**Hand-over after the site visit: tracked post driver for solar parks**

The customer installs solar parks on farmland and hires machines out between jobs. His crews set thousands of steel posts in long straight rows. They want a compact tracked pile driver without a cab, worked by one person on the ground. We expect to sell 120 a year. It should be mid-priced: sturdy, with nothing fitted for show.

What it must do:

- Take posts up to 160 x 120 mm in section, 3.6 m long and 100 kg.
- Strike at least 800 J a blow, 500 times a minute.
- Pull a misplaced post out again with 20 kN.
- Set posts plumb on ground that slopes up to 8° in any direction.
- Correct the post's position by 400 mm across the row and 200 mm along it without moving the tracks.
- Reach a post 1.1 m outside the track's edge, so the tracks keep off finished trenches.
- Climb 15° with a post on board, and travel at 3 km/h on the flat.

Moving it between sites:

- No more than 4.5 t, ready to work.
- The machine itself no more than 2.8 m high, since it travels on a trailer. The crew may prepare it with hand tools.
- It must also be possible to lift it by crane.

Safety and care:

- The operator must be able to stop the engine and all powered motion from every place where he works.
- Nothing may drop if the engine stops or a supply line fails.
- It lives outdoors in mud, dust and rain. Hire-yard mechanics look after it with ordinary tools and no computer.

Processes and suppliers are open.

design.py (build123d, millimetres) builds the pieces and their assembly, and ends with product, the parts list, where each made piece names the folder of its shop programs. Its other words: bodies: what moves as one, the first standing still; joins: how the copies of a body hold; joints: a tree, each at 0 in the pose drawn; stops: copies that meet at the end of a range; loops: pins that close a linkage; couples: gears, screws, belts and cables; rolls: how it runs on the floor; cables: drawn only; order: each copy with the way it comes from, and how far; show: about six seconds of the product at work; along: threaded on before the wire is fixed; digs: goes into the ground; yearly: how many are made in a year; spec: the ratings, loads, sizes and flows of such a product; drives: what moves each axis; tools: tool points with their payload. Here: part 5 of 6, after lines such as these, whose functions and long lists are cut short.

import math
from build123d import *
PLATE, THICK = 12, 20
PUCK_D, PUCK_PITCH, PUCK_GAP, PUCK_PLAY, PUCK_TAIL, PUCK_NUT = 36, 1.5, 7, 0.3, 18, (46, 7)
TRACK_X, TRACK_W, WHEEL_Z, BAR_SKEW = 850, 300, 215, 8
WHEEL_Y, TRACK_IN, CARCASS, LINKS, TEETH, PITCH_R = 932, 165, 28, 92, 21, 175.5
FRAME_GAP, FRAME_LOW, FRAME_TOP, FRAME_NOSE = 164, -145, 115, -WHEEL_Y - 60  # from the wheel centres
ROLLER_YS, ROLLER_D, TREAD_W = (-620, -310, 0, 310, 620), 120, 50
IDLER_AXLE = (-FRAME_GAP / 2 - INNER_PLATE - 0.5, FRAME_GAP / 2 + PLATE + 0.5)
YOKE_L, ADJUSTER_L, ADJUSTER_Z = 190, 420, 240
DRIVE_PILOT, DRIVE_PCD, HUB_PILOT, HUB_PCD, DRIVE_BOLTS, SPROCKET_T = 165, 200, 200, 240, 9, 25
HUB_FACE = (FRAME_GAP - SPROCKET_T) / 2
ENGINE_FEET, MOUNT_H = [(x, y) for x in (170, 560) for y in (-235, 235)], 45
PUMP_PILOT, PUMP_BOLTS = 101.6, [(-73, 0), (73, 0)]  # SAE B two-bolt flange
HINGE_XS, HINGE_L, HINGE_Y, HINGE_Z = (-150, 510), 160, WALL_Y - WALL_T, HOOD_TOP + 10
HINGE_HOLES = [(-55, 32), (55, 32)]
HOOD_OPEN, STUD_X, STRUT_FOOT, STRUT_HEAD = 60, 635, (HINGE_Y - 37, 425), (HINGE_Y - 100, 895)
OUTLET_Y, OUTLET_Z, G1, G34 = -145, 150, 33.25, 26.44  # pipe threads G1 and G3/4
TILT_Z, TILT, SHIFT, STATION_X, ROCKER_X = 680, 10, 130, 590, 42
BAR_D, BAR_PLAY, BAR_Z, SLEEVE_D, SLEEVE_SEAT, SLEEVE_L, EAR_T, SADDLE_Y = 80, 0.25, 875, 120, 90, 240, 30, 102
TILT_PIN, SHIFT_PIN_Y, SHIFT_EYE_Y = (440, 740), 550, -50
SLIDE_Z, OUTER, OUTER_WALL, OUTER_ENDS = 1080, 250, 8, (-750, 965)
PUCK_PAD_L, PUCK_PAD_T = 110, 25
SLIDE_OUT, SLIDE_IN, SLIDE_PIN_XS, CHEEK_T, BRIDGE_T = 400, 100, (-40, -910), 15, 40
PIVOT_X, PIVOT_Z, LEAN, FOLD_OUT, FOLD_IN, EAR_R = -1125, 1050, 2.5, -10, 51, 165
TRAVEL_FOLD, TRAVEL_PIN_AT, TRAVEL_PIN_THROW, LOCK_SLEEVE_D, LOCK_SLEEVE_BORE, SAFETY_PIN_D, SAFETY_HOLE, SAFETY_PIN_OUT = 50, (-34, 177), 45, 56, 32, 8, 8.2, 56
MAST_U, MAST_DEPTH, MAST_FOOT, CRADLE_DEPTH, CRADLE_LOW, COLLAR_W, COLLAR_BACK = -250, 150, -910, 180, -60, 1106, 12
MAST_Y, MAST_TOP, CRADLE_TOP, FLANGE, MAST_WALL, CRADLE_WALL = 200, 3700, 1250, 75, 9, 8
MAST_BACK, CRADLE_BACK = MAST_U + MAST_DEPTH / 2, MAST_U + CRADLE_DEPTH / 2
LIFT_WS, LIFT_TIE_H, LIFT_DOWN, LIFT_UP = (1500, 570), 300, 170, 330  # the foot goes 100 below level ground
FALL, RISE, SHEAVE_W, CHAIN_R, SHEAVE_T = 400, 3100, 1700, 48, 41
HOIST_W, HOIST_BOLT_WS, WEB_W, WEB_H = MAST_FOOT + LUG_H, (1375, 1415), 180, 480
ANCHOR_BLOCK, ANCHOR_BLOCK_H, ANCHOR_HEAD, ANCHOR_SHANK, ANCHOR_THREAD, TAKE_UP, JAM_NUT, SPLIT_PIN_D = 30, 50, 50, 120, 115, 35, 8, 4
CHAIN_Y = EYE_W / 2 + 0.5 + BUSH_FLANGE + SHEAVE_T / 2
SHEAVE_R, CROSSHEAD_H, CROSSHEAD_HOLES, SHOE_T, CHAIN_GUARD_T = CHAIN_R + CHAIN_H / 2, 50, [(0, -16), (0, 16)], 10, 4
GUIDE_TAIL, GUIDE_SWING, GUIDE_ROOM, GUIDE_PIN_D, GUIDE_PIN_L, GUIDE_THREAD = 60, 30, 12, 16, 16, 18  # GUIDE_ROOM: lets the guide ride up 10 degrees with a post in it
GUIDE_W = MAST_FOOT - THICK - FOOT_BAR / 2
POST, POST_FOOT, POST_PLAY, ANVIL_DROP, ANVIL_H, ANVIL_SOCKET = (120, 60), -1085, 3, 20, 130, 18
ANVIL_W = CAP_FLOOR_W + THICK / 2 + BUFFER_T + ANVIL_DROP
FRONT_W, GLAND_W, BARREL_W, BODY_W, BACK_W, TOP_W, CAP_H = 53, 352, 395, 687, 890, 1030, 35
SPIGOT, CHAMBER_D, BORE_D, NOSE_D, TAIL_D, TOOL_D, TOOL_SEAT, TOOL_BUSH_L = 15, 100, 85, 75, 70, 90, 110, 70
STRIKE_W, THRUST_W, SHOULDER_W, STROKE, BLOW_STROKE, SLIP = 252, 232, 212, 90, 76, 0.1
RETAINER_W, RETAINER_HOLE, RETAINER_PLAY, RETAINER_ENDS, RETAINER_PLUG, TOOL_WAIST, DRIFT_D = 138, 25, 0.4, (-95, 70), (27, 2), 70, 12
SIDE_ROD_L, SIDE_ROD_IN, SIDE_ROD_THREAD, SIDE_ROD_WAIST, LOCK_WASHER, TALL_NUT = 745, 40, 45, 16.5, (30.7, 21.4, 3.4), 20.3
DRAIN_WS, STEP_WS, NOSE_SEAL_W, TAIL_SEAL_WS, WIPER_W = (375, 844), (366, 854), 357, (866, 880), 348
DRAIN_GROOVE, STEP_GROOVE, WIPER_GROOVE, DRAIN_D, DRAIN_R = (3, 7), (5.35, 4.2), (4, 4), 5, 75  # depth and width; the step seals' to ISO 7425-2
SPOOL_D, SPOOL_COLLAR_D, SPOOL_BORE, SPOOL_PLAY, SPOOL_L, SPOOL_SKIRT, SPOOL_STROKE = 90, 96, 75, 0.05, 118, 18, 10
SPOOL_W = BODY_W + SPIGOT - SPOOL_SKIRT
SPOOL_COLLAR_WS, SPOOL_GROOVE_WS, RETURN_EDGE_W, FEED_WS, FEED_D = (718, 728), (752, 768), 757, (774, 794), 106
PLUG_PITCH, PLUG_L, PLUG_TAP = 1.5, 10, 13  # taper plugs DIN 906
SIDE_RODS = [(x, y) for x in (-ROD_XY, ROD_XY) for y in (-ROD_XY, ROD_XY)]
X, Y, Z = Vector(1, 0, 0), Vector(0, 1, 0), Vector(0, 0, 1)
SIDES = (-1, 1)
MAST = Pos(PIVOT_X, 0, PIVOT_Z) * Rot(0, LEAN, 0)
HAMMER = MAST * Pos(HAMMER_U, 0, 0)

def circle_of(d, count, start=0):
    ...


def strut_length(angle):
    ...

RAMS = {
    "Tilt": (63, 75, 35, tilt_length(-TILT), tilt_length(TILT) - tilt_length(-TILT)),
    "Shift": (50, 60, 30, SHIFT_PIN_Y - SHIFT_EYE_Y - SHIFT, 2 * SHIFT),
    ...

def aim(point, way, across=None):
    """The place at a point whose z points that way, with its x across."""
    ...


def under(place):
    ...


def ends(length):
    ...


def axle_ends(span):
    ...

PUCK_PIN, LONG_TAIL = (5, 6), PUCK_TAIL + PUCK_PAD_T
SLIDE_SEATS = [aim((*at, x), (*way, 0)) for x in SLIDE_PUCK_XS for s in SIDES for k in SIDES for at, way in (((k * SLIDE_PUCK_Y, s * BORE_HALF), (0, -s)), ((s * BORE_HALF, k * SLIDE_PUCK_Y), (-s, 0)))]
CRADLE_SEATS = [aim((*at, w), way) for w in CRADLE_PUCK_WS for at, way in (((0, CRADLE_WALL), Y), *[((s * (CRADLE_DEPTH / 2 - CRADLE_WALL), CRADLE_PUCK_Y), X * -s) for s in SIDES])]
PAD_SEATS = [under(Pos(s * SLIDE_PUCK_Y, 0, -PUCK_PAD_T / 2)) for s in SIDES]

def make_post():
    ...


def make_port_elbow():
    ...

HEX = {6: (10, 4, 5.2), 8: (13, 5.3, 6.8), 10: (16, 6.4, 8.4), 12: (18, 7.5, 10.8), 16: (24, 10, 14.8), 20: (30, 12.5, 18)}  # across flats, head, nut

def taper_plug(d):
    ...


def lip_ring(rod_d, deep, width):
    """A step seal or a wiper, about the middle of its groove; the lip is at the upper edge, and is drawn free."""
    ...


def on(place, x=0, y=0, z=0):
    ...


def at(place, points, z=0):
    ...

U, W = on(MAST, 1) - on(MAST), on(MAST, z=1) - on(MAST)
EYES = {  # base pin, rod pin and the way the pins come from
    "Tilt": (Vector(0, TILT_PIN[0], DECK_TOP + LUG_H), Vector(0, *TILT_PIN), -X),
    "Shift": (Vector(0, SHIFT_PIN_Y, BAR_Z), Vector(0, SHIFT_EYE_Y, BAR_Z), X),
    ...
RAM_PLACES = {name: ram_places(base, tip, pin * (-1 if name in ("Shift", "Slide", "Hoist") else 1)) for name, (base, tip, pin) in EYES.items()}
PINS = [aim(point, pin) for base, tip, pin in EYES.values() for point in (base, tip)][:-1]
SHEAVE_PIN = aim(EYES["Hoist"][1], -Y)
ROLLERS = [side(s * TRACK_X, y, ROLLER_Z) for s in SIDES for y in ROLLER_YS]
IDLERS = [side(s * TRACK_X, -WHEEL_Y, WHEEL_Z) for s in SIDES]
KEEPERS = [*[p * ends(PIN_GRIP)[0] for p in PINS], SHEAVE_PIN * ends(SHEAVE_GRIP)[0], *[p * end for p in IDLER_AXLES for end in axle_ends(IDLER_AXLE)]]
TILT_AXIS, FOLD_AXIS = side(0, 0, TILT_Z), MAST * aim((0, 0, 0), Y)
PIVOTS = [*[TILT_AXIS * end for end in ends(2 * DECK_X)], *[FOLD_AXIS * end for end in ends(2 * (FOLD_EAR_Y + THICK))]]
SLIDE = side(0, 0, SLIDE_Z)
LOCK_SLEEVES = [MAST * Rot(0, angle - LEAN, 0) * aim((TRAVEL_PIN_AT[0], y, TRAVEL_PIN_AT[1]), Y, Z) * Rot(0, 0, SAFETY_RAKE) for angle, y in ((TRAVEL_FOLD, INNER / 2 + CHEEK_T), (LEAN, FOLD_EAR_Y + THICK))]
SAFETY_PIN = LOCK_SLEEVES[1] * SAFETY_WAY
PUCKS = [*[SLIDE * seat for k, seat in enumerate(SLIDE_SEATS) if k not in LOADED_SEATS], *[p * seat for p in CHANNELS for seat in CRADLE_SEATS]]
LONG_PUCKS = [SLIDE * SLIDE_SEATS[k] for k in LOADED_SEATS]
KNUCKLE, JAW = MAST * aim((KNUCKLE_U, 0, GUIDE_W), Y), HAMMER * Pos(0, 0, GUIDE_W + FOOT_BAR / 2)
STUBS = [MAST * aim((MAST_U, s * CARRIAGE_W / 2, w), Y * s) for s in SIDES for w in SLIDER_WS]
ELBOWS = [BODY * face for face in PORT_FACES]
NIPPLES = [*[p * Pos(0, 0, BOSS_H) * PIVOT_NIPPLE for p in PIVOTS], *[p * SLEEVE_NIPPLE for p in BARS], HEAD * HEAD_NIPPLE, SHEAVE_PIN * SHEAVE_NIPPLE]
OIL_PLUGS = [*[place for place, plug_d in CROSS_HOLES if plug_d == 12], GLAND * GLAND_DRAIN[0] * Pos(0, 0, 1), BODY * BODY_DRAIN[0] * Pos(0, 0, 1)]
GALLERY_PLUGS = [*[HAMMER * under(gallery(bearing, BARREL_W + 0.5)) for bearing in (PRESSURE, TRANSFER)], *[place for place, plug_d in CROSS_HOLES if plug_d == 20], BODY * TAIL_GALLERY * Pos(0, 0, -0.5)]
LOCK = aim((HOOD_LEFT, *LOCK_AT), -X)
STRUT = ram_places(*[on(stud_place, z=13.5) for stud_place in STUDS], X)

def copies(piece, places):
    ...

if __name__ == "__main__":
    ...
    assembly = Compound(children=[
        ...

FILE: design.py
        HAMMER * aim((0, 0, WIPER_W), -Z) * lip_ring(NOSE_D, *WIPER_GROOVE),  # Wiper-1
        *copies(taper_plug(12), OIL_PLUGS),  # Oil plug
        *copies(taper_plug(20), GALLERY_PLUGS),  # Gallery plug
        *copies(make_port_elbow(), ELBOWS),  # Port elbow
        HAMMER * Pos(0, 0, POST_FOOT) * make_post(),  # Post-1
    ])


# What the pieces are

S355, S235, DC01, CRMO, CASE, BRONZE = "structural steel S355", "mild steel S235", "steel DC01", "alloy steel 42CrMo4", "case-hardening steel 16MnCr5", "phosphor bronze"
ORANGE, SLATE, DARK, BLUE, JET, BLACK, ZINC = "#c9561f paint", "#2a313c paint", "#2b2a29 paint", "#34495a paint", "#1c1d1f paint", "blackened steel", "zinc steel"
MADE = [  # material, finish, pieces
    (S355, DARK, "Deck, Edge bar, Cross beam, Pedestal, Gusset, Frame brace, Tie down, Inner frame plate, Outer frame plate, Frame top, Bulkhead, Yoke cheek, Yoke plate, Cylinder lug, Tilt lug, Lock catch, Pivot boss, Tube plug"),
    (S355, DARK, "Tilt tube, Tilt arm, Rocker, Bar ear, Outer slide, Puck pad, Sleeve, Saddle, Tray post, Inner slide, Slide cheek, Fold tube, Arm bridge, Lock sleeve"),
    (S355, DARK, "Mast rail, Top rail, Splice flange, Mast tie, Lift tie, Hose guide, Mast foot, Foot bar, Sole rib, Mast sole, Bottom stop, Top stop, Anchor block, Guide strip, Top strip, Strip foot"),
    (S355, DARK, "Nose plate, Cap plate, Cap band, Cap end, Cap floor, Post adapter"),
    (S355, ORANGE, "Socket cheek, Upright, Crush tube, Head plate, Rest head, Head cap, Lifting lug, Rail upright, Rail bar, Guard hoop, Guard bar, Stop tab"),
    (S355, ORANGE, "Cradle channel, Cradle back, Cradle ear, Fold lug, Collar, Chain hanger, Chain peg, Valve plate, Carriage plate, Carriage web, Slider stub"),
    (S355, BLUE, "Near guide arm, Far guide arm, Guide jaw, Guide block"),
    (S235, DARK, "Left fender, Right fender, Fender stay, Ballast, Battery clamp, Pipe stay, Chain guard"),
    (S235, ORANGE, "Tank floor, Tank front, Fuel tank front, Tank back, Tank baffle, Tank lid, Tank foot, Tank neck, Tank boss, Drain boss, Gauge pad, Rub strip"),
    (S235, ORANGE, "Hose tray, Tray cleat, Firewall, Firewall pad, Firewall rib, Strut bracket, Strut pad, Strut stud, Valve cover"),
    (S235, SLATE, "Cabinet floor, Cabinet roof, Backing plate, Skid, Stile, Hose bracket, Battery frame"),
    (S235, ZINC, "Keeper, Bar washer, Spacer"),
    (S235, BLACK, "Clamp washer"),
    (S235, JET, "Body cover"),
    (DC01, ORANGE, "Hood skin, Hood shoulder, Hood side"),
    (DC01, SLATE, "Cabinet shell, Cabinet side, Panel"),
    (DC01, BLACK, "Clamp shim, Cap shim"),
    ("stainless steel 304", "steel", "Tail pipe"),
    ("steel C45", DARK, "Sprocket"),
    (CRMO, BLACK, "Cylinder pin, Sheave pin, Pivot pin, Travel pin, Sheave, Tool, Retaining pin, Anvil"),
    (CRMO, JET, "Front head, Gland, Hammer barrel, Valve body, Back head, Gas cap"),
    (CRMO, "steel", "Piston"),
    (CASE, "steel", "Distributor, Tool bush, Thrust bush"),
    ("hardened shaft steel", "chrome", "Guide bar"),
    (BRONZE, "bronze", "Bush, Pivot bush, Sleeve bush, Puck, Long puck"),
    ("PA6", "white plastic", "Slider"),
    ("acetal (POM)", "black plastic", "Guide shoe"),
    ("rubber NR", "black rubber", "Buffer"),
    ("FR4", "green plastic", "Relay board"),
]
STANDARD = {  # screws in tapped holes are set with medium thread-locker, which also seals those through the cabinet's back
    "ISO4017 M6x10": "Hinge bolt", "ISO4017 M8x25": "Neck bolt, Cabinet bolt, Pipe stay bolt", "ISO4017 M8x200": "Battery bolt", "ISO4017 M10x16": "Upper stay bolt", "ISO4017 M10x20": "Stay bolt, Cooler bolt",
    "ISO4017 M10x25": "Fender bolt, Valve bolt, Firewall bolt", "ISO4017 M10x30": "Pivot bolt, Yoke bolt, Crosshead bolt", "ISO4017 M10x35": "Strip bolt", "ISO4017 M10x40": "Lower strip bolt", "ISO4017 M12x25": "Keeper bolt, Block bolt", "ISO4017 M12x30": "Engine bolt, Adapter bolt",
    "ISO4017 M12x35": "Stop bolt", "ISO4017 M12x40": "Hoist bolt", "ISO7089 M12": "Hoist washer", "ISO4017 M12x45": "Sprocket bolt, Drive bolt", "ISO4017 M16x35": "Ballast bolt, Bar bolt", "ISO4017 M16x40": "Roller bolt, Adjuster bolt",
    "ISO4017 M16x50": "Inner roller bolt", "ISO4017 M16x65": "Splice bolt", "ISO4017 M16x300": "Upright bolt", "ISO4017 M20x280": "Upper clamp bolt", "ISO4017 M20x300": "Lower clamp bolt", "ISO4762 M6x16": "Panel screw, Cover screw, Body cover screw", "ISO4762 M6x40": "Hose clamp screw", "ISO4762 M12x35": "Pump screw, Accumulator screw",
    "ISO4762 M12x40": "Cap screw", "ISO7045 M4x8": "Board screw", "ISO7040 M8": "Cabinet nut, Pipe stay nut", "ISO4035 M16": "Jam nut", "ISO7040 M16": "Upright nut, Splice nut",
    "ISO7040 M20": "Clamp nut", "ISO2338 10x30": "Barrel dowel, Splice dowel", "STANDOFF M4x12": "Standoff", "DIN6799 6": "Strut clip",
    "ORING 93x4": "Spigot seal", "ORING 150x4": "Barrel seal", "ORING 20x2.5": "Gallery seal",
}
PITCH = {6: 1, 10: 1.5, 12: 1.75, 16: 2, 20: 2.5, 22: 1.5, 52: 1.5, G34: 1.814, G1: 2.309}


def thread(d, place, length, male=False, pitch=None):
    """A thread that runs down from a place."""
    return {"male": male, "d": d, "pitch": pitch or PITCH[d], "from": list(on(place)), "to": list(on(place, z=-length))}


def bought(name, finish, kg, *threads, material="steel"):
    return {"bought": name, "finish": finish, "material": material, "grams": round(1000 * kg), **({"threads": list(threads)} if threads else {})}


def device(name, finish, kg, d=22):
    return bought(name, finish, kg, thread(d, Pos(), 16, True), material="PA6")


def cylinder(name, barrel_kg, rod_kg, threads=(), rod_threads=()):
    bore_d, _, rod_d, _, stroke = RAMS[name]
    kind, valve = ("single-acting ", "unpiloted lowering and hose-burst valve") if name == "Hoist" else ("", "load-holding valve")  # the hammer's weight lowers the hoist, so it can't be driven into slack chains
    unit = f"{kind}hydraulic cylinder {bore_d}/{rod_d} x {stroke:.0f}, 170 bar, with {valve}"
    return {f"{name} barrel": bought(unit, DARK, barrel_kg, *threads), f"{name} rod": bought(unit, "chrome", rod_kg, *rod_threads)}


TRAVEL_DRIVE = "automatic two-speed hydraulic travel motor with planetary gearbox 48:1 and spring brake, 2400 N m"
HINGE, GAS_STRUT, HOOD_LOCK = "bolt-on hinge 160 x 92", "gas spring 10/22, 900 N, with eyes, locking when out", "quarter-turn cam lock 22 mm with detent and hook cam, for a square key"
TRACK_ROLLER, TRACK_IDLER = [f"{wheel} for rubber track 300 x 52.5, oil-filled, with metal face seals" for wheel in ("bottom roller 120", "idler wheel 330")]
PIECES = {
    **{name: {"folder": name.lower().replace(" ", "_"), "material": material, "finish": finish} for material, finish, names in MADE for name in names.split(", ")},
    **{name: {"bought": size} for size, names in STANDARD.items() for name in names.split(", ")},
    **cylinder("Tilt", 5, 3), **cylinder("Shift", 4.5, 3.5), **cylinder("Slide", 9, 6.5), **cylinder("Fold", 15, 9), **cylinder("Lift", 9.5, 7),
    **cylinder("Hoist", 31, 37, [thread(12, aim((0, MAST_BACK - PLATE - MAST_U, w - HOIST_W), Y), 20) for w in HOIST_BOLT_WS], [thread(10, p, 20) for p in at(Pos(), CROSSHEAD_HOLES, CROSSHEAD_H)]),
    "Track": bought("rubber track 300 x 52.5 x 92, endless belt with steel cords and forged cores", "#3a3835 rubber", 150, material="rubber"),
    "Roller": bought(TRACK_ROLLER, DARK, 5.5),
    "Roller axle": bought(TRACK_ROLLER, DARK, 1.3, *[thread(16, end, 32) for end in ends(FRAME_GAP)]),
    "Idler": bought(TRACK_IDLER, DARK, 26),
    "Idler axle": bought(TRACK_IDLER, DARK, 1.6, *[thread(12, end, 24) for end in axle_ends(IDLER_AXLE)]),
    "Travel motor": bought(TRAVEL_DRIVE, DARK, 24, *[thread(12, p, 22) for p in at(Pos(), circle_of(DRIVE_PCD, DRIVE_BOLTS), 22)]),
    "Travel hub": bought(TRAVEL_DRIVE, DARK, 22, *[thread(12, p, HUB_FACE - 47) for p in at(Pos(), circle_of(HUB_PCD, DRIVE_BOLTS), HUB_FACE)]),
    "Track adjuster": bought("grease track adjuster with recoil element", DARK, 14, thread(16, under(Pos()), 30), thread(16, Pos(0, 0, ADJUSTER_L), 30)),
    "Engine": bought("four-cylinder diesel engine 35 kW at 3000 rpm, with 12 V starter and its pilot relay, glow plugs and their relay, alternator, suction fan, air filter, silencer with bellows and band clamp, bell housing and coupling", "#3d4f66 paint", 235, *[thread(12, aim((0, y, z), -X), 24) for y, z in PUMP_BOLTS]),
    "Engine mount": bought("rubber mount 70 x 45, M12", "black rubber", 0.4, thread(12, Pos(), PLATE, True), thread(12, Pos(0, 0, MOUNT_H), 20)),
    "Pump": bought("gear pump 30 cm3 SAE B, 90 L/min at 170 bar, with relief and 12 V unloading valve and their tank port", DARK, 15),
    "Radiator": bought("engine radiator 440 x 700 with fan shroud", DARK, 17, material="aluminium"),
    "Radiator seal": bought("self-adhesive EPDM foam strip 25 x 50, 2.2 m", "black rubber", 0.3, material="foam"),
    "Lagging": bought("exhaust wrap, foil-faced glass-fibre tape 50 x 2, with stainless tie wire", "steel", 0.4, material="felt"),
    "Oil cooler": bought("oil cooler 22 kW at 40 K, its fan driven by the oil that passes", DARK, 30, material="aluminium"),
    "Valve bank": bought("eight-lever proportional valve bank, 90 L/min, with a leak-free single-acting hoist section (second port open to tank), hammer detent, two-contact neutral switch 12 V 5 A and gauge", "#18191a paint", 27),
    "Travel valve": bought("two-lever travel valve, 30 L/min a spool, with carry-over port", DARK, 8),
    "Return filter": bought("tank-top return filter 25 micron with breather and flange gasket", "#7d8082 paint", 3, material="aluminium"),
    "Fuel filler": bought("flanged fuel filler with strainer, gasket and cap", BLACK, 0.8),
    "Sight gauge": bought("level gauge with thermometer, 180 centres", "black plastic", 0.3, material="aluminium"),
    "Gauge bolt": bought("hollow bolt M10 x 30 with seals, for a level gauge", ZINC, 0.03, thread(10, Pos(), 30, True)),
    "Tank valve": bought("angle ball valve G1", BLACK, 0.8, thread(G1, Pos(), 18, True)),
    "Suction valve": bought("flanged angle suction valve DN50 with strainer and gasket", BLACK, 3.5, material="aluminium"),
    "Drain plug": bought("magnetic screw plug DIN 908 G3/4 with sealing ring", ZINC, 0.07, thread(G34, Pos(), 14, True)),
    "Port elbow": bought("hydraulic elbow G3/4", BLACK, 0.4, thread(G34, Pos(), 16, True)),
    "Oil plug": bought("taper plug DIN 906 M12 x 1.5", BLACK, 0.007, thread(12, Pos(), PLUG_L, True, PLUG_PITCH)),
    "Gallery plug": bought("taper plug DIN 906 M20 x 1.5", BLACK, 0.02, thread(20, Pos(), PLUG_L, True, PLUG_PITCH)),
    "Retainer plug": bought("taper plug DIN 906 M27 x 2", BLACK, 0.04, thread(RETAINER_PLUG[0], Pos(), PLUG_L, True, RETAINER_PLUG[1])),
    "Side rod": bought("waisted stud M20 x 745, class 10.9, rolled threads", BLACK, 1.3, *[thread(20, Pos(0, 0, z), SIDE_ROD_THREAD, True) for z in (SIDE_ROD_THREAD, SIDE_ROD_L)]),
    "Side rod nut": bought("tall hexagon nut ISO 4033 M20, class 10", BLACK, 0.07, thread(20, Pos(0, 0, TALL_NUT), TALL_NUT)),
    "Side rod washer": bought("hardened wedge-locking washer pair M20", BLACK, 0.01),
    "Nose step seal": bought("step seal 75 x 85.7 x 4.2 to ISO 7425-2, PTFE on a rubber ring, 15 m/s", "black rubber", 0.008, material="rubber"),
    "Tail step seal": bought("step seal 70 x 80.7 x 4.2 to ISO 7425-2, PTFE on a rubber ring, 15 m/s", "black rubber", 0.008, material="rubber"),
    "Wiper": bought("dust wiper 75 x 83 x 4, polyurethane rubber", "blue rubber", 0.005, material="rubber"),
    "Nose seal": bought("breaker seal, U-packing 75 x 85 x 6 for an ISO 5597 housing, polyurethane rubber", "blue rubber", 0.007, material="rubber"),
    "Tail seal": bought("breaker seal, U-packing 70 x 80 x 6 for an ISO 5597 housing, polyurethane rubber", "blue rubber", 0.007, material="rubber"),
    "Grease nipple": bought("flush grease nipple DIN 3405 M10 x 1", ZINC, 0.005, thread(10, Pos(), 6, True, 1)),
    "Puck nut": bought("thin lock nut M36 x 1.5", ZINC, 0.045, thread(PUCK_D, Pos(0, 0, PUCK_NUT[1]), PUCK_NUT[1], pitch=PUCK_PITCH)),
    "Accumulator": bought("flanged hydraulic diaphragm accumulator 0.5 L, 210 bar, with nitrogen at 60 bar", JET, 5),
    "Hose clamp": bought("four-way hose clamp 16, two PP halves with cover plate", "black plastic", 0.12, material="PP"),
    "Gas valve": bought("nitrogen charging valve M12 with bonded seal", ZINC, 0.04, thread(12, Pos(), 16, True)),
    "Chain anchor": bought("anchor bolt M16, class 10.9, for leaf chain BL566, with its clevis pin", ZINC, 0.45, thread(16, Pos(0, 0, ANCHOR_THREAD - ANCHOR_SHANK), ANCHOR_THREAD, True)),
    "Anchor nut": bought("hexagon nut ISO 4032 M16, class 10", ZINC, 0.035, thread(16, Pos(0, 0, HEX[16][2]), HEX[16][2])),
    "Split pin": {**bought("split pin ISO 1234 4 x 28", ZINC, 0.003), "set": True},
    "Safety pin": bought("ball lock pin 8 x 60, with lanyard", "steel", 0.06),
    "Guide bolt": bought("shoulder screw ISO 7379 16 x 16, M12", BLACK, 0.07, thread(12, Pos(), GUIDE_THREAD, True)),
    "Pulling chain": bought("round-link chain 8 mm, grade 80, endless", BLACK, 1.7),
    "Hinge base": bought(HINGE, DARK, 0.45, *[thread(6, Pos(x, y, -3), 7) for x, y in HINGE_HOLES]),
    "Hinge leaf": bought(HINGE, DARK, 0.35, *[thread(6, Pos(x, -y, -3), 7) for x, y in HINGE_HOLES]),
    "Strut tube": bought(GAS_STRUT, BLACK, 0.35),
    "Strut rod": bought(GAS_STRUT, "chrome", 0.25),
    "Lock body": bought(HOOD_LOCK, ZINC, 0.06, thread(22, Pos(0, 0, 8), 8, True)),
    "Lock cam": bought(HOOD_LOCK, ZINC, 0.05),
    "Lock nut": bought("lock nut M22 x 1.5", ZINC, 0.01, thread(22, Pos(0, 0, 6), 6)),
    "Hood grip": bought("snap-in recessed grip 100 x 36", "black plastic", 0.03, material="PA6"),
    "Grommet": bought("grommet 50 x 40", "black rubber", 0.01, material="rubber"),
    "Suction grommet": bought("grommet 80 x 70", "black rubber", 0.02, material="rubber"),
    "Battery": bought("lead-acid battery 12 V 80 Ah", "black plastic", 20, material="PP"),
    "Battery fuse": bought("battery pole clamp with cube fuse 250 A", "red plastic", 0.15, material="brass"),
    "Stop button": device("emergency stop button 22 mm, latching, normally closed with positive opening, sealed to IP67, 12 V 10 A", "red plastic", 0.06),
    "Reset button": device("push button 22 mm, normally open, 12 V 5 A", "blue plastic", 0.03),
    "Supply fuse": bought("terminal clamp with holder and blade fuse 20 A", "black plastic", 0.03, material="brass"),
    "Key switch": device("ignition key switch 22 mm with preheat position, 12 V 30 A", "chrome", 0.08),
    "Warning lamp": device("oil pressure lamp 22 mm, 12 V 1 W", "red plastic", 0.02),
    "Charge lamp": device("charge lamp 22 mm, 12 V 2 W", "red plastic", 0.02),
    "Throttle knob": device("vernier hand throttle 22 mm with friction lock and push-pull cable", "black plastic", 0.15),
    "Hour meter": device("hour meter 52 mm, 12 V", "black plastic", 0.1, 52),
    "Temperature gauge": device("coolant temperature gauge 52 mm, 12 V", "black plastic", 0.1, 52),
    "Isolator": device("battery isolator switch 12 V 250 A", "grey plastic", 0.15),
    "Beacon socket": device("beacon socket 12 V 5 A", "black plastic", 0.12),
    "Panel nut": bought("ring nut M22 x 1.5", "black plastic", 0.003, thread(22, Pos(0, 0, 6), 6), material="PA6"),
    "Dial nut": bought("ring nut M52 x 1.5", "black plastic", 0.01, thread(52, Pos(0, 0, 8), 8), material="PA6"),
    "Post": {**bought("galvanised solar post C 120 x 60 x 3", ZINC, 4.5), "prop": True},
}
for ring in ("Spigot seal", "Barrel seal", "Gallery seal"):
    PIECES[ring]["material"] = "rubber NBR"
PIECES["Front head"]["threads"] = [thread(20, place, 44) for place in at(Pos(), SIDE_RODS, GLAND_W - FRONT_W)]
for member, tail in (("Puck", PUCK_TAIL), ("Long puck", LONG_TAIL)):
    PIECES[member]["threads"] = [thread(PUCK_D, Pos(0, 0, 2), tail + 2, True, PUCK_PITCH)]
for member, seats, wall in (("Outer slide", SLIDE_SEATS, OUTER_WALL), ("Puck pad", PAD_SEATS, PUCK_PAD_T), ("Cradle channel", CRADLE_SEATS, CRADLE_WALL)):
    PIECES[member]["threads"] = [thread(PUCK_D, seat, wall, pitch=PUCK_PITCH) for seat in seats]


# How they go together

JOINS = []


def each(piece, first, last=None):
    return [f"{piece}-{k}" for k in range(first, (last or first) + 1)]


def put(what, *moves):
    """A step of the order; the moves lead from the piece's place outward."""
    step = {"put": what.split(", ") if isinstance(what, str) else what}
    if len(moves) == 1:
        return {**step, "from": list(moves[0].normalized()), "travel": round(moves[0].length)}
    return {**step, "path": [list(move) for move in moves]} if moves else step


def joined(kind, what, onto, *moves):
    step = put(what, *moves)
    JOINS.extend([copy, other, kind] for copy in step["put"] for other in onto.split(", "))
    return step


def weld(what, onto, *moves):
    """MAG fillet welds."""
    return joined("weld", what, onto, *moves)


def press(what, onto, *moves):
    return joined("press", what, onto, *moves)


def wound(what, how="wound"):
    return {**put(what), "in_place": how}


def group(name, steps, *moves):
    return [{"group": name, "steps": steps}, put("@" + name, *moves)]


def copies_in(steps):
    return [copy for step in steps for copy in (copies_in(step["steps"]) if "steps" in step else step["put"]) if copy[0] != "@"]


def way_of(place):
    return on(place, z=1) - on(place)


def keeper(k):
    return [put(f"Keeper-{k}", way_of(KEEPERS[k - 1]) * 20), put(f"Keeper bolt-{k}", way_of(KEEPERS[k - 1]) * 40)]


def pinned(k, travel=110):
    return [put(f"Cylinder pin-{k}", way_of(PINS[k - 1]) * travel), *keeper(k)]


def nipple(k):
    return put(f"Grease nipple-{k}", way_of(NIPPLES[k - 1]) * 15)


def pucks(first, last):
    return [put(f"{piece}-{k}", way_of(PUCKS[k - 1]) * -travel) for k in range(first, last + 1) for piece, travel in (("Puck", 17), ("Puck nut", 14))]


def long_pucks():
    return [put(copy, way_of(place) * -travel) for k, place in enumerate(LONG_PUCKS, 1) for copy, travel in ((f"Long puck-{k}", 17 + PUCK_PAD_T), (f"Puck nut-{len(PUCKS) + k}", 14))]


def plugs(name, places, *numbers):
    return [put(f"{name}-{k}", way_of(places[k - 1]) * 30) for k in numbers]


def pivoted(k):
    way = way_of(PIVOTS[k - 1])
    return [put(f"Pivot pin-{k}", way * 130), put(each("Pivot bolt", 3 * k - 2, 3 * k), way * 45), nipple(k)]


def anchor_nuts(first):
    return [*[put(each(name, first, first + 1), W * -90) for name in ("Anchor nut", "Jam nut")], *[put(f"Split pin-{k}", Y * 30) for k in (first, first + 1)]]


def ram(name, *moves):
    return put(f"{name} barrel-1, {name} rod-1", *moves)


def track_frame(k, s):
    inner, outer = f"Inner frame plate-{k}", f"Outer frame plate-{k}"
    return [weld(inner, "Cross beam-1, Cross beam-2", X * s * 400), weld(f"Bulkhead-{k}", inner, X * s * 300), weld(outer, f"Bulkhead-{k}", X * s * 200), weld(f"Frame top-{k}", f"{inner}, {outer}", Z * 30, X * s * 300)]


def running_gear(k, s):
    idler = [put(f"Idler-{k}, Idler axle-{k}"), put(f"Yoke cheek-{2 * k - 1}", X * -100), put(f"Yoke cheek-{2 * k}", X * 100)]
    yoke = [put(f"Yoke plate-{k}"), put(f"Track adjuster-{k}", Y * 50), put(f"Adjuster bolt-{2 * k - 1}", Y * -60), *group(f"idler {k}", idler, Y * -60), put(each("Yoke bolt", 4 * k - 3, 4 * k), Y * 50)]
    steps = [*group(f"yoke {k}", yoke, Y * -900), put(f"Adjuster bolt-{2 * k}", Y * 50, Z * -220), *keeper(11 + 2 * k), *keeper(12 + 2 * k)]
    for r in range(len(ROLLER_YS) * (k - 1) + 1, len(ROLLER_YS) * k + 1):
        steps += [put(f"Roller-{r}, Roller axle-{r}", Z * -150), put(f"Inner roller bolt-{r}", X * -s * 65), put(f"Roller bolt-{r}", X * s * 55)]
    steps.append(put(f"Travel motor-{k}, Travel hub-{k}", X * s * 450))
    for n, (y, _) in enumerate(circle_of(DRIVE_PCD, DRIVE_BOLTS), 9 * k - 8):
        steps.append(put(f"Drive bolt-{n}", X * -s * 46, Y * (math.copysign(125, y) - y), Z * -350))
    return [*steps, put(f"Sprocket-{k}", X * s * 250), put(each("Sprocket bolt", 9 * k - 8, 9 * k), X * s * 150)]


def tank(k, shell, inside, outside, top):
    floor, back, lid = f"Tank floor-{k}", f"Tank back-{k}", f"Tank lid-{k}"
    return [put(floor), weld(each("Tank foot", 2 * k - 1, 2 * k), floor, Z * -50), weld(shell, floor, Z * 50), weld(back, f"{floor}, {shell}", X * 400), *inside,
            weld(lid, f"{shell}, {back}", Z * 50), weld(f"Tank neck-{k}", lid, Z * 50), weld(f"Drain boss-{k}", back, X * 50), weld(f"Gauge pad-{k}", shell, Y * -50), *outside,
            put(f"Drain plug-{k}", X * 30), put(f"Sight gauge-{k}", Y * -50), put(each("Gauge bolt", 2 * k - 1, 2 * k), Y * -50), put(top, Z * 300), put(each("Neck bolt", 3 * k - 2, 3 * k), Z * 130)]


OIL_TANK = tank(1, "Tank front-1", [weld("Tank baffle-1", "Tank floor-1, Tank front-1", Z * 500)],
                [weld("Rub strip-1", "Tank front-1", Y * -50), weld("Tank neck-3", "Tank front-1", X * -50), put("Suction valve-1", X * -140), put(each("Neck bolt", 7, 9), X * -100)], "Return filter-1")
FUEL_TANK = tank(2, "Fuel tank front-1", [], [weld("Tank boss-1", "Fuel tank front-1", X * -50), put("Tank valve-1", X * -50)], "Fuel filler-1")
CHASSIS = [
    put("Deck-1"), weld("Edge bar-1, Edge bar-2", "Deck-1", Z * -50), weld("Cross beam-1, Cross beam-2", "Deck-1", Z * 50), weld("Tie down-1, Tie down-2, Lifting lug-5", "Deck-1", Z * 120), weld(each("Tilt lug", 1, 2), "Deck-1, Cross beam-2", Z * 150), weld("Lock catch-1", "Deck-1", Z * 100),
    *[step for k, s, fender_name in ((1, -1, "Left fender-1"), (2, 1, "Right fender-1")) for step in (
        *track_frame(k, s), weld(fender_name, "Deck-1", Z * 300), weld(f"Gusset-{2 * k - 1}", fender_name, Y * -50), weld(f"Gusset-{2 * k}", fender_name, Y * 50),
        *[weld(f"Frame brace-{2 * k + j - 1}", f"Deck-1, Inner frame plate-{k}, {fender_name}", Z * -400) for j in (0, 1)],
        weld(f"Pedestal-{k}", f"Deck-1, Cross beam-1, Cross beam-2, {fender_name}", Z * 600), weld(f"Pivot boss-{k}", f"Pedestal-{k}", X * s * 450),
        weld(f"Gusset-{2 * k + 3}", f"Pedestal-{k}, Cross beam-1", Z * 500), weld(f"Gusset-{2 * k + 4}", f"Pedestal-{k}, Cross beam-2", Z * 500))]]
TILT_FRAME = [
    put("Tilt tube-1"), weld("Tilt arm-1", "Tilt tube-1", X * -700), weld("Tilt arm-2", "Tilt tube-1", X * 700),
    *[weld(f"Rocker-{k}", "Tilt tube-1", X * s * 150) for k, s in ((2, -1), (1, -1), (3, 1), (4, 1))],
    *[weld(f"Bar ear-{2 * k + j - 1}", f"Rocker-{2 * k - 1}, Rocker-{2 * k}", Y * s * 400) for k in (1, 2) for j, s in enumerate(SIDES)],
    *[weld(f"Tube plug-{k}", "Tilt tube-1", X * s * 80) for k, s in zip((1, 2), SIDES)], *[press(f"Pivot bush-{k}", f"Tube plug-{k}", X * s * 80) for k, s in zip((1, 2), SIDES)]]
OUTER_SLIDE = [
    put("Outer slide-1"), weld("Puck pad-1", "Outer slide-1", Z * -50), weld("Puck pad-2", "Outer slide-1", Z * 50), weld(each("Saddle", 1, 2), "Outer slide-1, Puck pad-1", Z * -50), weld(each("Saddle", 3, 4), "Outer slide-1", Z * -50),
    *[weld(f"Sleeve-{k}", f"Saddle-{2 * k - 1}, Saddle-{2 * k}", Y * 260) for k in (1, 2)],
    weld(each("Cylinder lug", 1, 2), "Outer slide-1", Z * -170), weld(each("Cylinder lug", 3, 4), "Outer slide-1", Y * 50), weld("Socket cheek-1", "Outer slide-1", Y * -50), weld("Socket cheek-2", "Outer slide-1", Y * 150),
    weld("Tray post-1, Tray post-2", "Outer slide-1", Y * -50), weld("Hose tray-1", "Tray post-1, Tray post-2", Z * 50), weld("Tray cleat-1", "Hose tray-1", Y * -50),
    *[press(f"Sleeve bush-{k}", f"Sleeve-{(k + 1) // 2}", Y * (-1) ** k * 200) for k in range(1, 5)], nipple(5), nipple(6), *pucks(1, 12), *long_pucks()]
REST = [put("Rest head-1"), weld("Head plate-1", "Rest head-1", Z * -50), weld("Upright-1", "Head plate-1", Z * -50), weld(each("Crush tube", 1, 2), "Upright-1", Z * -80), weld("Head cap-1", "Rest head-1", Y * -50), weld("Head cap-2", "Rest head-1", Y * 50), weld(each("Lifting lug", 1, 3), "Rest head-1", Z * 50)]
INNER_SLIDE = [
    put("Inner slide-1"), weld("Slide cheek-1", "Inner slide-1", Y * -50), weld("Slide cheek-2", "Inner slide-1", Y * 50), weld("Fold tube-1", "Slide cheek-1, Slide cheek-2", Y * 350),
    *group("bridge", [put("Arm bridge-1"), weld(each("Cylinder lug", 7, 8), "Arm bridge-1", X * -50)], Z * 150), weld([*each("Cylinder lug", 5, 6), "Lock sleeve-1"], "Slide cheek-2", Y * 100),
    *[weld(f"Tube plug-{k}", "Fold tube-1", Y * s * 150) for k, s in zip((3, 4), SIDES)], *[press(f"Pivot bush-{k}", f"Tube plug-{k}", Y * s * 150) for k, s in zip((3, 4), SIDES)]]
JOINS += [["Arm bridge-1", f"Slide cheek-{k}", "weld"] for k in (1, 2)]
CRADLE = [
    put("Cradle back-1"), weld("Cradle channel-1, Cradle channel-2", "Cradle back-1", U * -50), weld("Fold lug-1, Fold lug-2", "Cradle back-1", U * 50),
    *[step for k, s in zip((1, 2), SIDES) for step in (weld(f"Cradle ear-{k}", f"Cradle channel-{k}", Y * s * 100), weld(f"Pivot boss-{k + 2}", f"Cradle ear-{k}", Y * s * 100))],
    weld("Collar-1", "Cradle channel-1, Cradle channel-2", W * 200), weld("Chain hanger-1", "Collar-1", Y * -50), weld("Chain peg-1", "Chain hanger-1", Y * -50), weld("Valve plate-1", "Cradle channel-1", Y * -100),
    weld("Guard hoop-1, Guard hoop-2", "Valve plate-1", Y * -250), weld("Guard bar-1", "Guard hoop-1, Guard hoop-2", Y * -50), weld("Stop tab-1", "Valve plate-1", Y * 50), weld("Lock sleeve-2", "Cradle ear-2", Y * 50), *pucks(13, 24)]
CRADLE_FITTINGS = [put("Valve bank-1", W * 250), put("Valve bolt-1, Valve bolt-3", Y * -40, W * -100), put("Valve bolt-2, Valve bolt-4", Y * -40, W * 250), put("Valve cover-1", W * 150), put("Cover screw-1, Cover screw-2", W * 30), wound("Pulling chain-1", "threaded"),
                   put("Stop button-2", U * -70), put("Panel nut-9", U * 60), put("Hose clamp-1", U * 50), put("Hose clamp screw-1, Hose clamp screw-2", U * 50)]
JOINS += [["Pulling chain-1", "Chain peg-1", "linked"]]  # it only hangs behind the peg's head, and is lifted off for use
TOP_FRAME = [put("Mast tie-7"), weld("Top rail-1", "Mast tie-7", Y * -50), weld("Top rail-2", "Mast tie-7", Y * 50), weld(each("Mast tie", 5, 6), "Top rail-1, Top rail-2", U * 50), weld("Lifting lug-4", "Mast tie-7", W * 50),
             weld("Splice flange-3", "Top rail-1", Y * -100), weld("Splice flange-4", "Top rail-2", Y * 100)]

MAST_FRAME = [
    put("Mast foot-1"), weld("Foot bar-1, Sole rib-1, Sole rib-2", "Mast foot-1", W * -50), weld("Mast sole-1", "Foot bar-1, Sole rib-1, Sole rib-2", W * -50), weld(each("Cylinder lug", 11, 12), "Mast foot-1", W * 50),
    weld("Mast rail-1", "Mast foot-1", Y * -100), weld("Bottom stop-1", "Mast rail-1", Y * 100, U * -200), weld("Mast rail-2", "Mast foot-1", Y * 100), weld("Bottom stop-2", "Mast rail-2", Y * -100, U * -200),
    weld([*each("Mast tie", 1, 4), "Lift tie-1"], "Mast rail-1, Mast rail-2", U * 50), weld("Anchor block-1, Anchor block-2", "Lift tie-1", U * -200), weld(each("Cylinder lug", 9, 10), "Lift tie-1", U * 50), weld("Hose guide-1", "Mast rail-2", Y * 50),
    weld("Splice flange-1", "Mast rail-1", Y * -100), weld("Splice flange-2", "Mast rail-2", Y * 200), *[press(each("Splice dowel", 2 * k - 1, 2 * k), f"Splice flange-{k}", W * 40) for k in (1, 2)],
    *group("mast top", TOP_FRAME, W * 50), put(each("Splice bolt", 1, 8), W * 90), put(each("Splice nut", 1, 8), W * -50),
    put("Chain anchor-1, Chain anchor-2", W * 130, U * -200), *anchor_nuts(1)]
CROSSHEAD = [ram("Hoist"), *[step for k, s in zip((1, 2), (1, -1)) for step in group(f"sheave {k}", [put(f"Sheave-{k}"), press(f"Bush-{k}", f"Sheave-{k}", Y * -s * 50)], Y * s * 50)], put("Sheave pin-1", Y * -160), *keeper(12), nipple(8),
             put("Guide shoe-1", W * 50), put("Chain guard-1", W * 60), put("Crosshead bolt-1, Crosshead bolt-2", W * 50)]
HOIST_FIXING = [*pinned(11), put("Hoist washer-1, Hoist washer-2", U * 150), put("Hoist bolt-1, Hoist bolt-2", U * 150),
                *group("guide strip", [put("Guide strip-1"), weld(each("Strip foot", 1, 2), "Guide strip-1", U * 50)], W * 2400), put("Lower strip bolt-1, Strip bolt-1", U * 60),
                *group("top strip", [put("Top strip-1"), weld(each("Strip foot", 3, 5), "Top strip-1", U * 50)], W * 1900), put(each("Strip bolt", 2, 4), U * 60)]
LOWER_GUIDE = [put("Guide jaw-1"), weld("Near guide arm-1, Far guide arm-1", "Guide jaw-1", W * -50), put("Guide block-1", W * 50), put("Block bolt-1, Block bolt-2", W * 40)]
MAST_FITTINGS = [put("Top stop-1, Top stop-2", W * 160), put(each("Stop bolt", 1, 2), Y * -50), put(each("Stop bolt", 3, 4), Y * 50), *group("lower guide", LOWER_GUIDE, U * -900), put("Guide bolt-1", Y * -150), put("Guide bolt-2", Y * 150)]
CARRIAGE = [
    put("Carriage web-1"), weld("Anchor block-3, Anchor block-4", "Carriage web-1", U * 50),
    *[step for k, s in zip((1, 2), SIDES) for step in (weld(f"Carriage plate-{k}", "Carriage web-1", Y * s * 50), weld(f"Nose plate-{k}", f"Carriage plate-{k}", Y * s * 50), weld(each("Slider stub", 2 * k - 1, 2 * k), f"Carriage plate-{k}", Y * s * 50))],
    *[press(f"Slider-{k}", f"Slider stub-{k}", way_of(STUBS[k - 1]) * 80) for k in range(1, 5)],
    *[step for k in (3, 4) for step in group(f"anchor {k}", [put(f"Chain anchor-{k}"), put(f"Jam nut-{k + 2}", W * -110)], W * 130, U * 200)], *anchor_nuts(3)]
HAMMER_STACK = [
    put("Front head-1"), press("Tool bush-1", "Front head-1", W * -90), press("Thrust bush-1", "Front head-1", W * 160), put("Tool-1", W * -270), put("Retaining pin-1, Retaining pin-2", U * -220), put("Retainer plug-1, Retainer plug-2", U * -50), nipple(7),
    *group("gland", [put("Gland-1"), put("Wiper-1", W * -70), put("Nose seal-1", W * 80), put("Nose step seal-1", W * 70), put("Spigot seal-1", W * 30), put("Gallery seal-4", W * 40), *plugs("Oil plug", OIL_PLUGS, 4)], W * 70),
    *group("barrel", [put("Hammer barrel-1"), put("Barrel seal-1", W * 30), *plugs("Gallery plug", GALLERY_PLUGS, 1, 2, 3, 4), *plugs("Oil plug", OIL_PLUGS, 1, 2),
                      press("Barrel dowel-1", "Hammer barrel-1", W * -40), press("Barrel dowel-2", "Hammer barrel-1", W * 40)], W * 40), put("Piston-1", W * 480), put("Distributor-1", W * 260),
    *group("valve body", [put("Valve body-1"), put("Tail step seal-1", W * 80), put("Tail seal-1", W * 70), put("Tail seal-2", W * 60), put("Spigot seal-2", W * 30), put(each("Gallery seal", 1, 3), W * -40),
                          *plugs("Gallery plug", GALLERY_PLUGS, 5, 6, 7), *plugs("Oil plug", OIL_PLUGS, 3, 5), *plugs("Port elbow", ELBOWS, 1, 2)], W * 270),
    put("Back head-1", W * 70), put(each("Side rod", 1, 4), W * 750), put(each("Side rod washer", 1, 4), W * 50), put(each("Side rod nut", 1, 4), W * 50),
    *group("gas cap", [put("Gas cap-1"), put("Spigot seal-3", W * -30), put("Gas valve-1", W * 50)], W * 70), put(each("Cap screw", 1, 4), W * 70),
    *group("accumulator", [put("Accumulator-1"), put("Gallery seal-5", Y * -20)], Y * 40), put(each("Accumulator screw", 1, 4), Y * 110), put("Body cover-1", Y * -30), put(each("Body cover screw", 1, 4), Y * -30)]
CAP_GUIDE = [
    put("Cap plate-1"), weld("Cap end-1, Cap end-2", "Cap plate-1", Y * 50), weld("Cap floor-1", "Cap plate-1, Cap end-1, Cap end-2", Y * 300), weld("Cap plate-2", "Cap end-1, Cap end-2, Cap floor-1", Y * 50),
    weld("Cap band-1", "Cap plate-1", Y * -50), weld("Cap band-2", "Cap plate-2", Y * 50), put("Post adapter-1", W * -60), put(each("Adapter bolt", 1, 2), Y * -60), put(each("Adapter bolt", 3, 4), Y * 60), joined("glue", "Buffer-1", "Cap floor-1", W * 480), put("Anvil-1", W * 440)]
HAMMER_CLAMP = [put("Spacer-1", U * -150), put("Spacer-2", W * 120, Y * -400), put("Clamp shim-1, Clamp shim-2", U * -400), put(each("Cap shim", 1, 4), W * 100),
                put(each("Clamp washer", 1, 4), Y * -30), put("Upper clamp bolt-1, Upper clamp bolt-2, Lower clamp bolt-1, Lower clamp bolt-2", Y * -340), put(each("Clamp washer", 5, 8), Y * 60), put(each("Clamp nut", 1, 4), Y * 60)]
CABINET_BOX = [
    put("Cabinet floor-1"), weld("Skid-1, Skid-2", "Cabinet floor-1", Z * -50), weld("Battery frame-1", "Cabinet floor-1", Z * 50), weld("Cabinet shell-1", "Cabinet floor-1", Z * 50), weld("Cabinet side-1", "Cabinet floor-1, Cabinet shell-1", Y * -50),
    weld("Backing plate-1", "Cabinet shell-1", X * -400), weld("Stile-1", "Cabinet side-1", X * -100), weld("Stile-2", "Cabinet shell-1", X * -100), weld("Hose bracket-1", "Cabinet shell-1", X * 50),
    weld("Cabinet roof-1", "Cabinet shell-1, Cabinet side-1", Z * 50), press(each("Standoff", 1, 4), "Cabinet shell-1", X * 30), joined("snap", "Grommet-4, Grommet-5", "Cabinet shell-1", Y * 30), put("Relay board-1", X * -450), put(each("Board screw", 1, 4), X * -450),
    put("Battery-1", Z * 10, X * -380), put("Battery clamp-1", X * -400), put("Battery bolt-1, Battery bolt-2", Z * 220, X * -400), put("Cabinet nut-1, Cabinet nut-2", Z * -40), joined("clamp", "Battery fuse-1", "Battery-1", Z * 25, X * -300),
    put("Isolator-1, Beacon socket-1", Z * 70), put("Panel nut-7, Panel nut-8", Z * -70, X * -320), joined("clamp", "Supply fuse-1", "Isolator-1", Z * -20, X * -320),
    *group("rail", [put("Rail upright-1"), weld(each("Rail bar", 1, 4), "Rail upright-1", X * 50), weld("Rail upright-2", ", ".join(each("Rail bar", 1, 4)), X * 50), weld("Stop tab-2", "Rail upright-2", Y * 50)], Y * 50),
    put("Travel valve-1", Y * 50), put(each("Cabinet bolt", 1, 4), Y * 100), put("Stop button-3", X * -70), put("Panel nut-10", X * 60),
    *group("panel", [put("Panel-1"), put("Stop button-1, Reset button-1, Key switch-1, Warning lamp-1, Charge lamp-1, Throttle knob-1, Hour meter-1, Temperature gauge-1", X * -70), put([*each("Panel nut", 1, 6), "Dial nut-1", "Dial nut-2"], X * 70)], X * -300), put(each("Panel screw", 1, 6), X * -220)]
HOOD = [put("Hood skin-1"), weld("Hood side-1", "Hood skin-1", X * 50), weld("Hood shoulder-1", "Hood skin-1", X * -350), weld("Strut pad-1", "Hood side-1", X * -50, Y * 450), weld("Strut stud-2", "Strut pad-1", X * -50, Y * 450),
        put("Hinge base-1, Hinge leaf-1", Z * 30), put("Hinge base-2, Hinge leaf-2", Z * 30), put(each("Hinge bolt", 1, 4), Z * -40, Y * 100), put("Lock body-1, Lock cam-1", X * 50, Y * 700), put("Lock nut-1", X * -30),
        joined("snap", "Hood grip-1", "Hood shoulder-1", X * -50), joined("glue", "Radiator seal-1", "Hood side-1", X * -50, Y * 700)]
FIREWALL = [put("Firewall-1"), weld("Firewall pad-1, Firewall pad-2", "Firewall-1", Y * 150), *[weld(f"Firewall rib-{k}", f"Firewall-1, Firewall pad-{k}", Y * 150) for k in (1, 2)],
            weld("Strut bracket-1", "Firewall-1", Y * -50), weld("Strut stud-1", "Strut bracket-1", X * -50, Y * -50), joined("snap", "Grommet-1, Grommet-2, Grommet-3, Suction grommet-1", "Firewall-1", Y * -30)]
ENGINE_HOUSE = [*FIREWALL, *group("hood", HOOD, Y * -500), put(each("Hinge bolt", 5, 8), Z * -40, Y * 100), put("Strut tube-1, Strut rod-1", X * -50, Z * -1000), put("Strut clip-1, Strut clip-2", Y * -20, Z * -1000)]
ORDER = [
    *CHASSIS,
    *group("tilt frame", TILT_FRAME, Z * 400), *pivoted(1), *pivoted(2), ram("Tilt", Y * 700), *pinned(1), *pinned(2),
    *group("outer slide", OUTER_SLIDE, Z * 250), put("Guide bar-1, Guide bar-2", Y * -1400), put("Bar washer-1, Bar washer-3", Y * -30), put("Bar washer-2, Bar washer-4", Y * 30), put("Bar bolt-1, Bar bolt-3", Y * -50), put("Bar bolt-2, Bar bolt-4", Y * 50),
    ram("Shift", Y * 750), *pinned(3), *pinned(4), *group("inner slide", INNER_SLIDE, X * -1850), ram("Slide", Y * 150), *pinned(5), *pinned(6),
    *group("rest", REST, Z * 200), put("Upright bolt-1, Upright bolt-2", Y * -320), put("Upright nut-1, Upright nut-2", Y * 50),
    put("Ballast-1", X * 400), put("Ballast bolt-1, Ballast bolt-2", Z * -70, X * 250), *group("oil tank", OIL_TANK, X * 400), *group("fuel tank", FUEL_TANK, X * 400), put(each("Fender bolt", 5, 12), Z * -65, X * 300),
    *group("cabinet", CABINET_BOX, X * -600), put(each("Fender bolt", 1, 4), Z * -65, X * -300), *running_gear(1, -1), *running_gear(2, 1), 
    wound("Track-1"), wound("Track-2"),  # endless: levered over sprocket and idler with the adjuster let off
    *[put(each("Fender stay", 2 * k - 1, 2 * k), Z * -21, X * s * 27, Z * -25, X * s * 200) for k, s in zip((1, 2), SIDES)], put("Stay bolt-1, Stay bolt-2", X * -40), put("Stay bolt-3, Stay bolt-4", X * 40), put(each("Upper stay bolt", 1, 2), Z * 25, X * -250), put(each("Upper stay bolt", 3, 4), Z * 25, X * 200),
    put(each("Engine mount", 1, 4), Z * 40), *group("power unit", [put("Engine-1"), put("Pump-1", X * -60), put("Pump screw-1, Pump screw-2", X * -260)], Z * 1500), put(each("Engine bolt", 1, 4), Z * 1500),
    put("Radiator-1", X * 30, Z * 1500), put("Oil cooler-1", Z * 1500), put(each("Cooler bolt", 1, 4), Z * 40), *group("engine house", ENGINE_HOUSE, Y * 8, Z * 1500), put(each("Firewall bolt", 1, 8), Z * 110, Y * 45, Z * 1300),
    joined("clamp", "Tail pipe-1", "Engine-1", Y * 83, X * 800), {**joined("tie", "Lagging-1", "Tail pipe-1"), "in_place": "wound"}, put("Pipe stay-1", X * 150), put(each("Pipe stay bolt", 1, 2), Z * 50), put(each("Pipe stay nut", 1, 2), Z * -16, Y * 100),
    *group("cradle", CRADLE + CRADLE_FITTINGS, U * -500), *pivoted(3), *pivoted(4), ram("Fold", Z * 120, X * 200, Z * 400), *pinned(7, 220), *pinned(8), put("Travel pin-1", Y * 100), put("Safety pin-1", way_of(SAFETY_PIN) * 80),
    *group("mast", [*MAST_FRAME, *group("carriage", CARRIAGE, W * 4300), *group("hoist", CROSSHEAD, W * 4700), *HOIST_FIXING, ram("Lift", U * 150), *pinned(9)], W * 2300), *pinned(10),
    *MAST_FITTINGS, *group("hammer", HAMMER_STACK, U * -400), put("Spacer-3", U * -150), put("Spacer-4", U * 60, W * -400),
    *group("cap guide", CAP_GUIDE, W * -350, U * -400), *HAMMER_CLAMP, put("Post-1", W * -95, Y * -300)]


def pin_set(*numbers):
    return [f"{piece}-{k}" for k in numbers for piece in ("Cylinder pin", "Keeper", "Keeper bolt")]


def pivot_set(first):
    return [*each("Pivot pin", first, first + 1), *each("Pivot bolt", 3 * first - 2, 3 * first + 3), *each("Grease nipple", first, first + 1)]


NAMES = ("left", "right")
BODIES = {
    "chassis": ["Deck-1"],
    **{f"{name} sprocket": [f"Travel hub-{k}", f"Sprocket-{k}", *each("Sprocket bolt", 9 * k - 8, 9 * k)] for k, name in enumerate(NAMES, 1)},
    **{f"{name} idler": [f"Idler-{k}"] for k, name in enumerate(NAMES, 1)},
    **{f"roller {k}": [f"Roller-{k}"] for k in range(1, len(ROLLERS) + 1)},
    "hood": [copy for copy in copies_in(HOOD) if not copy.startswith(("Hinge base", "Lock cam"))] + ["Strut clip-2"], "lock cam": ["Lock cam-1"], "strut tube": ["Strut tube-1"], "strut rod": ["Strut rod-1"],
    "tilt frame": [*copies_in(TILT_FRAME), *each("Guide bar", 1, 2), *each("Bar washer", 1, 4), *each("Bar bolt", 1, 4), "Shift barrel-1", *pin_set(2, 3)],
    "tilt barrel": ["Tilt barrel-1"], "tilt rod": ["Tilt rod-1"],
    "outer slide": [*copies_in(OUTER_SLIDE + REST), *each("Upright bolt", 1, 2), *each("Upright nut", 1, 2), "Shift rod-1", "Slide barrel-1", *pin_set(4, 5)],
    "inner slide": [*copies_in(INNER_SLIDE), "Slide rod-1", *pin_set(6, 7)],
    "fold barrel": ["Fold barrel-1"], "fold rod": ["Fold rod-1"],
    "cradle": [*copies_in(CRADLE + CRADLE_FITTINGS), *pivot_set(3), "Lift rod-1", *pin_set(8, 10)],
    "travel pin": ["Travel pin-1"], "safety pin": ["Safety pin-1"],
    "mast": [*[copy for copy in copies_in(MAST_FRAME + HOIST_FIXING + MAST_FITTINGS) if copy not in copies_in(LOWER_GUIDE)], "Hoist barrel-1", "Lift barrel-1", *pin_set(9)],
    "post guide": copies_in(LOWER_GUIDE),
    "crosshead": ["Hoist rod-1", "Sheave pin-1", "Keeper-12", "Keeper bolt-12", "Grease nipple-8", "Guide shoe-1", "Chain guard-1", *each("Crosshead bolt", 1, 2)],
    **{f"sheave {k}": [f"Sheave-{k}", f"Bush-{k}"] for k in (1, 2)},
    "carriage": [copy for copy in copies_in(CARRIAGE + HAMMER_STACK + CAP_GUIDE + HAMMER_CLAMP) if copy not in ("Piston-1", "Distributor-1", "Tool-1", "Anvil-1")] + ["Spacer-3", "Spacer-4"],
    "piston": ["Piston-1"], "distributor": ["Distributor-1"], "tool": ["Tool-1"], "anvil": ["Anvil-1"], "post": ["Post-1"],
}


# How they move

def joint(name, kind, parent, child, point, axis, travel=None, **more):
    return {"name": name, "type": kind, "on": parent, "moves": child, "at": list(point), "axis": list(axis), **({"range": list(travel)} if travel else {}), **more}


def ram_travel(name):
    base, tip, _ = EYES[name]
    short = RAMS[name][3] - (tip - base).length
    return short, short + RAMS[name][4]


def swinging_ram(name, parent):
    base, _, pin = EYES[name]
    low = name.lower()
    return [joint(f"{low} cylinder swing", "hinge", parent, f"{low} barrel", base, pin), joint(f"{low} cylinder", "slide", f"{low} barrel", f"{low} rod", base, way_of(RAM_PLACES[name][0]), ram_travel(name))]


STRUT_STROKE = strut_length(HOOD_OPEN) - strut_length(0)
JOINTS = [
    *[joint(f"{name} track", "hinge", "chassis", f"{name} sprocket", (s * TRACK_X, WHEEL_Y, WHEEL_Z), -X) for s, name in zip(SIDES, NAMES)],
    *[joint(f"{name} idler", "hinge", "chassis", f"{name} idler", on(place), -X) for place, name in zip(IDLERS, NAMES)],
    *[joint(f"roller {k}", "hinge", "chassis", f"roller {k}", on(place), -X) for k, place in enumerate(ROLLERS, 1)],
    joint("tilt", "hinge", "chassis", "tilt frame", on(TILT_AXIS), X, (-TILT, TILT)), *swinging_ram("Tilt", "chassis"),
    joint("shift", "slide", "tilt frame", "outer slide", (0, 0, BAR_Z), Y, (-SHIFT, SHIFT)),
    joint("slide", "slide", "outer slide", "inner slide", on(SLIDE), -X, (-SLIDE_IN, SLIDE_OUT)),
    joint("fold", "hinge", "inner slide", "cradle", on(MAST), Y, (FOLD_OUT - LEAN, FOLD_IN - LEAN)), *swinging_ram("Fold", "inner slide"),
    joint("safety pin", "slide", "cradle", "safety pin", on(SAFETY_PIN), way_of(SAFETY_PIN), (0, SAFETY_PIN_OUT), comes_out=True),
    joint("travel lock", "slide", "cradle", "travel pin", on(LOCK_SLEEVES[1]), -Y, (0, TRAVEL_PIN_THROW), comes_out=True, after={"fold": TRAVEL_FOLD - LEAN, "safety pin": SAFETY_PIN_OUT}),
    joint("lift", "slide", "cradle", "mast", on(MAST, MAST_U, 0, 600), W, (-LIFT_DOWN, LIFT_UP)),
    joint("carriage", "slide", "mast", "carriage", on(MAST, MAST_U, 0, 260), W, (-FALL, RISE), after={"post": -FALL}),
    joint("hoist", "slide", "mast", "crosshead", EYES["Hoist"][1], W, (-FALL / 2, RISE / 2)),
    *[joint(f"sheave {k}", "hinge", "crosshead", f"sheave {k}", on(SHEAVE_PIN, z=s * CHAIN_Y), Y) for k, s in zip((1, 2), SIDES)],
    joint("piston", "slide", "carriage", "piston", on(HAMMER, z=BODY_W), W, (-ANVIL_DROP, STROKE), after={"post": -ANVIL_DROP, "anvil": -ANVIL_DROP, "tool": -ANVIL_DROP}),
    joint("distributor", "slide", "carriage", "distributor", on(HAMMER, z=RETURN_EDGE_W), W, (0, SPOOL_STROKE), holds_by="load"),
    joint("post", "slide", "mast", "post", on(HAMMER, z=GUIDE_W), W, (-FALL - LIFT_UP, 0), holds_by="load", comes_out=True),
    joint("post guide", "hinge", "mast", "post guide", on(KNUCKLE), Y, (0, GUIDE_SWING), after={"post": -FALL - LIFT_UP}),
    joint("anvil", "slide", "carriage", "anvil", on(HAMMER, z=ANVIL_W), W, (-ANVIL_DROP, 0), holds_by=["Anvil-1", "Post-1"], after={"post": -ANVIL_DROP}),
    joint("tool", "slide", "carriage", "tool", on(HAMMER, z=RETAINER_W), W, (-ANVIL_DROP, 0), holds_by=["Tool-1", "Anvil-1"], after={"post": -ANVIL_DROP, "anvil": -ANVIL_DROP}),
    joint("hood", "hinge", "chassis", "hood", (0, HINGE_Y, HINGE_Z), -X, (0, HOOD_OPEN), holds_by=["Strut tube-1", "Strut rod-1"], after={"hood lock": 90}),
    joint("hood lock", "hinge", "hood", "lock cam", on(LOCK), X, (0, 90), holds_by=["Lock body-1", "Lock cam-1"]),
    joint("strut swing", "hinge", "chassis", "strut tube", on(STRUT[0]), X),
    joint("strut", "slide", "strut tube", "strut rod", on(STRUT[0]), way_of(STRUT[0]), (0, STRUT_STROKE)),
]
RANGES = {j["name"]: j.get("range") for j in JOINTS}
STOPS = [
    *[(name, end, f"{unit} barrel-1", f"{unit} rod-1") for name, unit in (("shift", "Shift"), ("slide", "Slide"), ("lift", "Lift"), ("hoist", "Hoist"), ("tilt", "Tilt"), ("fold", "Fold")) for end in (0, 1)],
    ("carriage", 0, "Slider-1", "Bottom stop-1"), ("carriage", 1, "Slider-2", "Top stop-1"), ("piston", 0, "Piston-1", "Tool-1"), ("piston", 1, "Piston-1", "Gas cap-1"),
    ("distributor", 0, "Distributor-1", "Hammer barrel-1"), ("distributor", 1, "Distributor-1", "Valve body-1"), ("tool", 0, "Tool-1", "Anvil-1"), ("tool", 1, "Tool-1", "Thrust bush-1"),
    ("anvil", 0, "Anvil-1", "Buffer-1"), ("anvil", 1, "Anvil-1", "Tool-1"), ("post", 1, "Post-1", "Anvil-1"), ("hood", 0, "Hood skin-1", "Deck-1"), ("hood", 1, "Strut tube-1", "Strut rod-1"),
    ("post guide", 0, "Far guide arm-1", "Mast foot-1"), ("post guide", 1, "Far guide arm-1", "Mast sole-1"), ("travel lock", 1, "Travel pin-1", "Lock sleeve-2"), ("safety pin", 0, "Safety pin-1", "Lock sleeve-2"),
]
OIL = 17  # MPa
PORT_MOUTHS, UPPER_CHAMBER = [list(on(elbow, z=-22)) for elbow in ELBOWS], list(on(HAMMER, (BORE_D + TAIL_D) / 4, 0, SPOOL_W - 10))


def push(name):
    return round(OIL * math.pi * RAMS[name][0] ** 2 / 4, -2)


def pull(name):
    return round(OIL * math.pi * (RAMS[name][0] ** 2 - RAMS[name][2] ** 2) / 4, -2)


def drive(name, unit, rated, peak, speed):
    return {"joint": name, "by": [f"{unit} barrel-1", f"{unit} rod-1"], "rated": round(rated), "peak": round(peak), "speed": speed, "brake": True}


DRIVE_LIST = [
    *[{"joint": f"{name} track", "by": [f"Travel motor-{k}", f"Travel hub-{k}"], "rated": 2400, "peak": 2400, "speed": 300, "brake": True} for k, name in enumerate(NAMES, 1)],  # torque at 1.9 km/h, speed at 3.3
    drive("tilt", "Tilt", pull("Tilt") * TILT_PIN[0] / 1000, push("Tilt") * TILT_PIN[0] / 1000, 4),
    drive("shift", "Shift", pull("Shift"), push("Shift"), 50),
    drive("slide", "Slide", pull("Slide"), push("Slide"), 80),
    drive("fold", "Fold", pull("Fold") * 0.24, push("Fold") * 0.3, 4),  # on its shortest and its longest lever
    drive("lift", "Lift", push("Lift"), push("Lift"), 80),
    # 37.5 kN at the chains, less 5.4 of weight and the sliders' drag at a friction of 0.2, leaves 23 kN to draw a post.
    drive("carriage", "Hoist", push("Hoist") / 2, push("Hoist") / 2, 400),
    # Nitrogen at 18 bar stores 740 J; oil on 569 mm2, which the accumulator keeps between 100 and 120 bar, adds 200 J after the losses in its ways: 12 kN over 76 mm, 940 J, 580 times a minute at 90 L/min.
    # With the gas at 60 C the piston is cocked by 135 bar.
    {"joint": "piston", "by": ["Hammer barrel-1", "Piston-1"], "rated": 12000, "peak": 24000, "speed": 9200},
]


# Hoses, chains and wires

HOSE, CHAIN, WIRE, RED = "black rubber", BLACK, "black plastic", "red plastic"
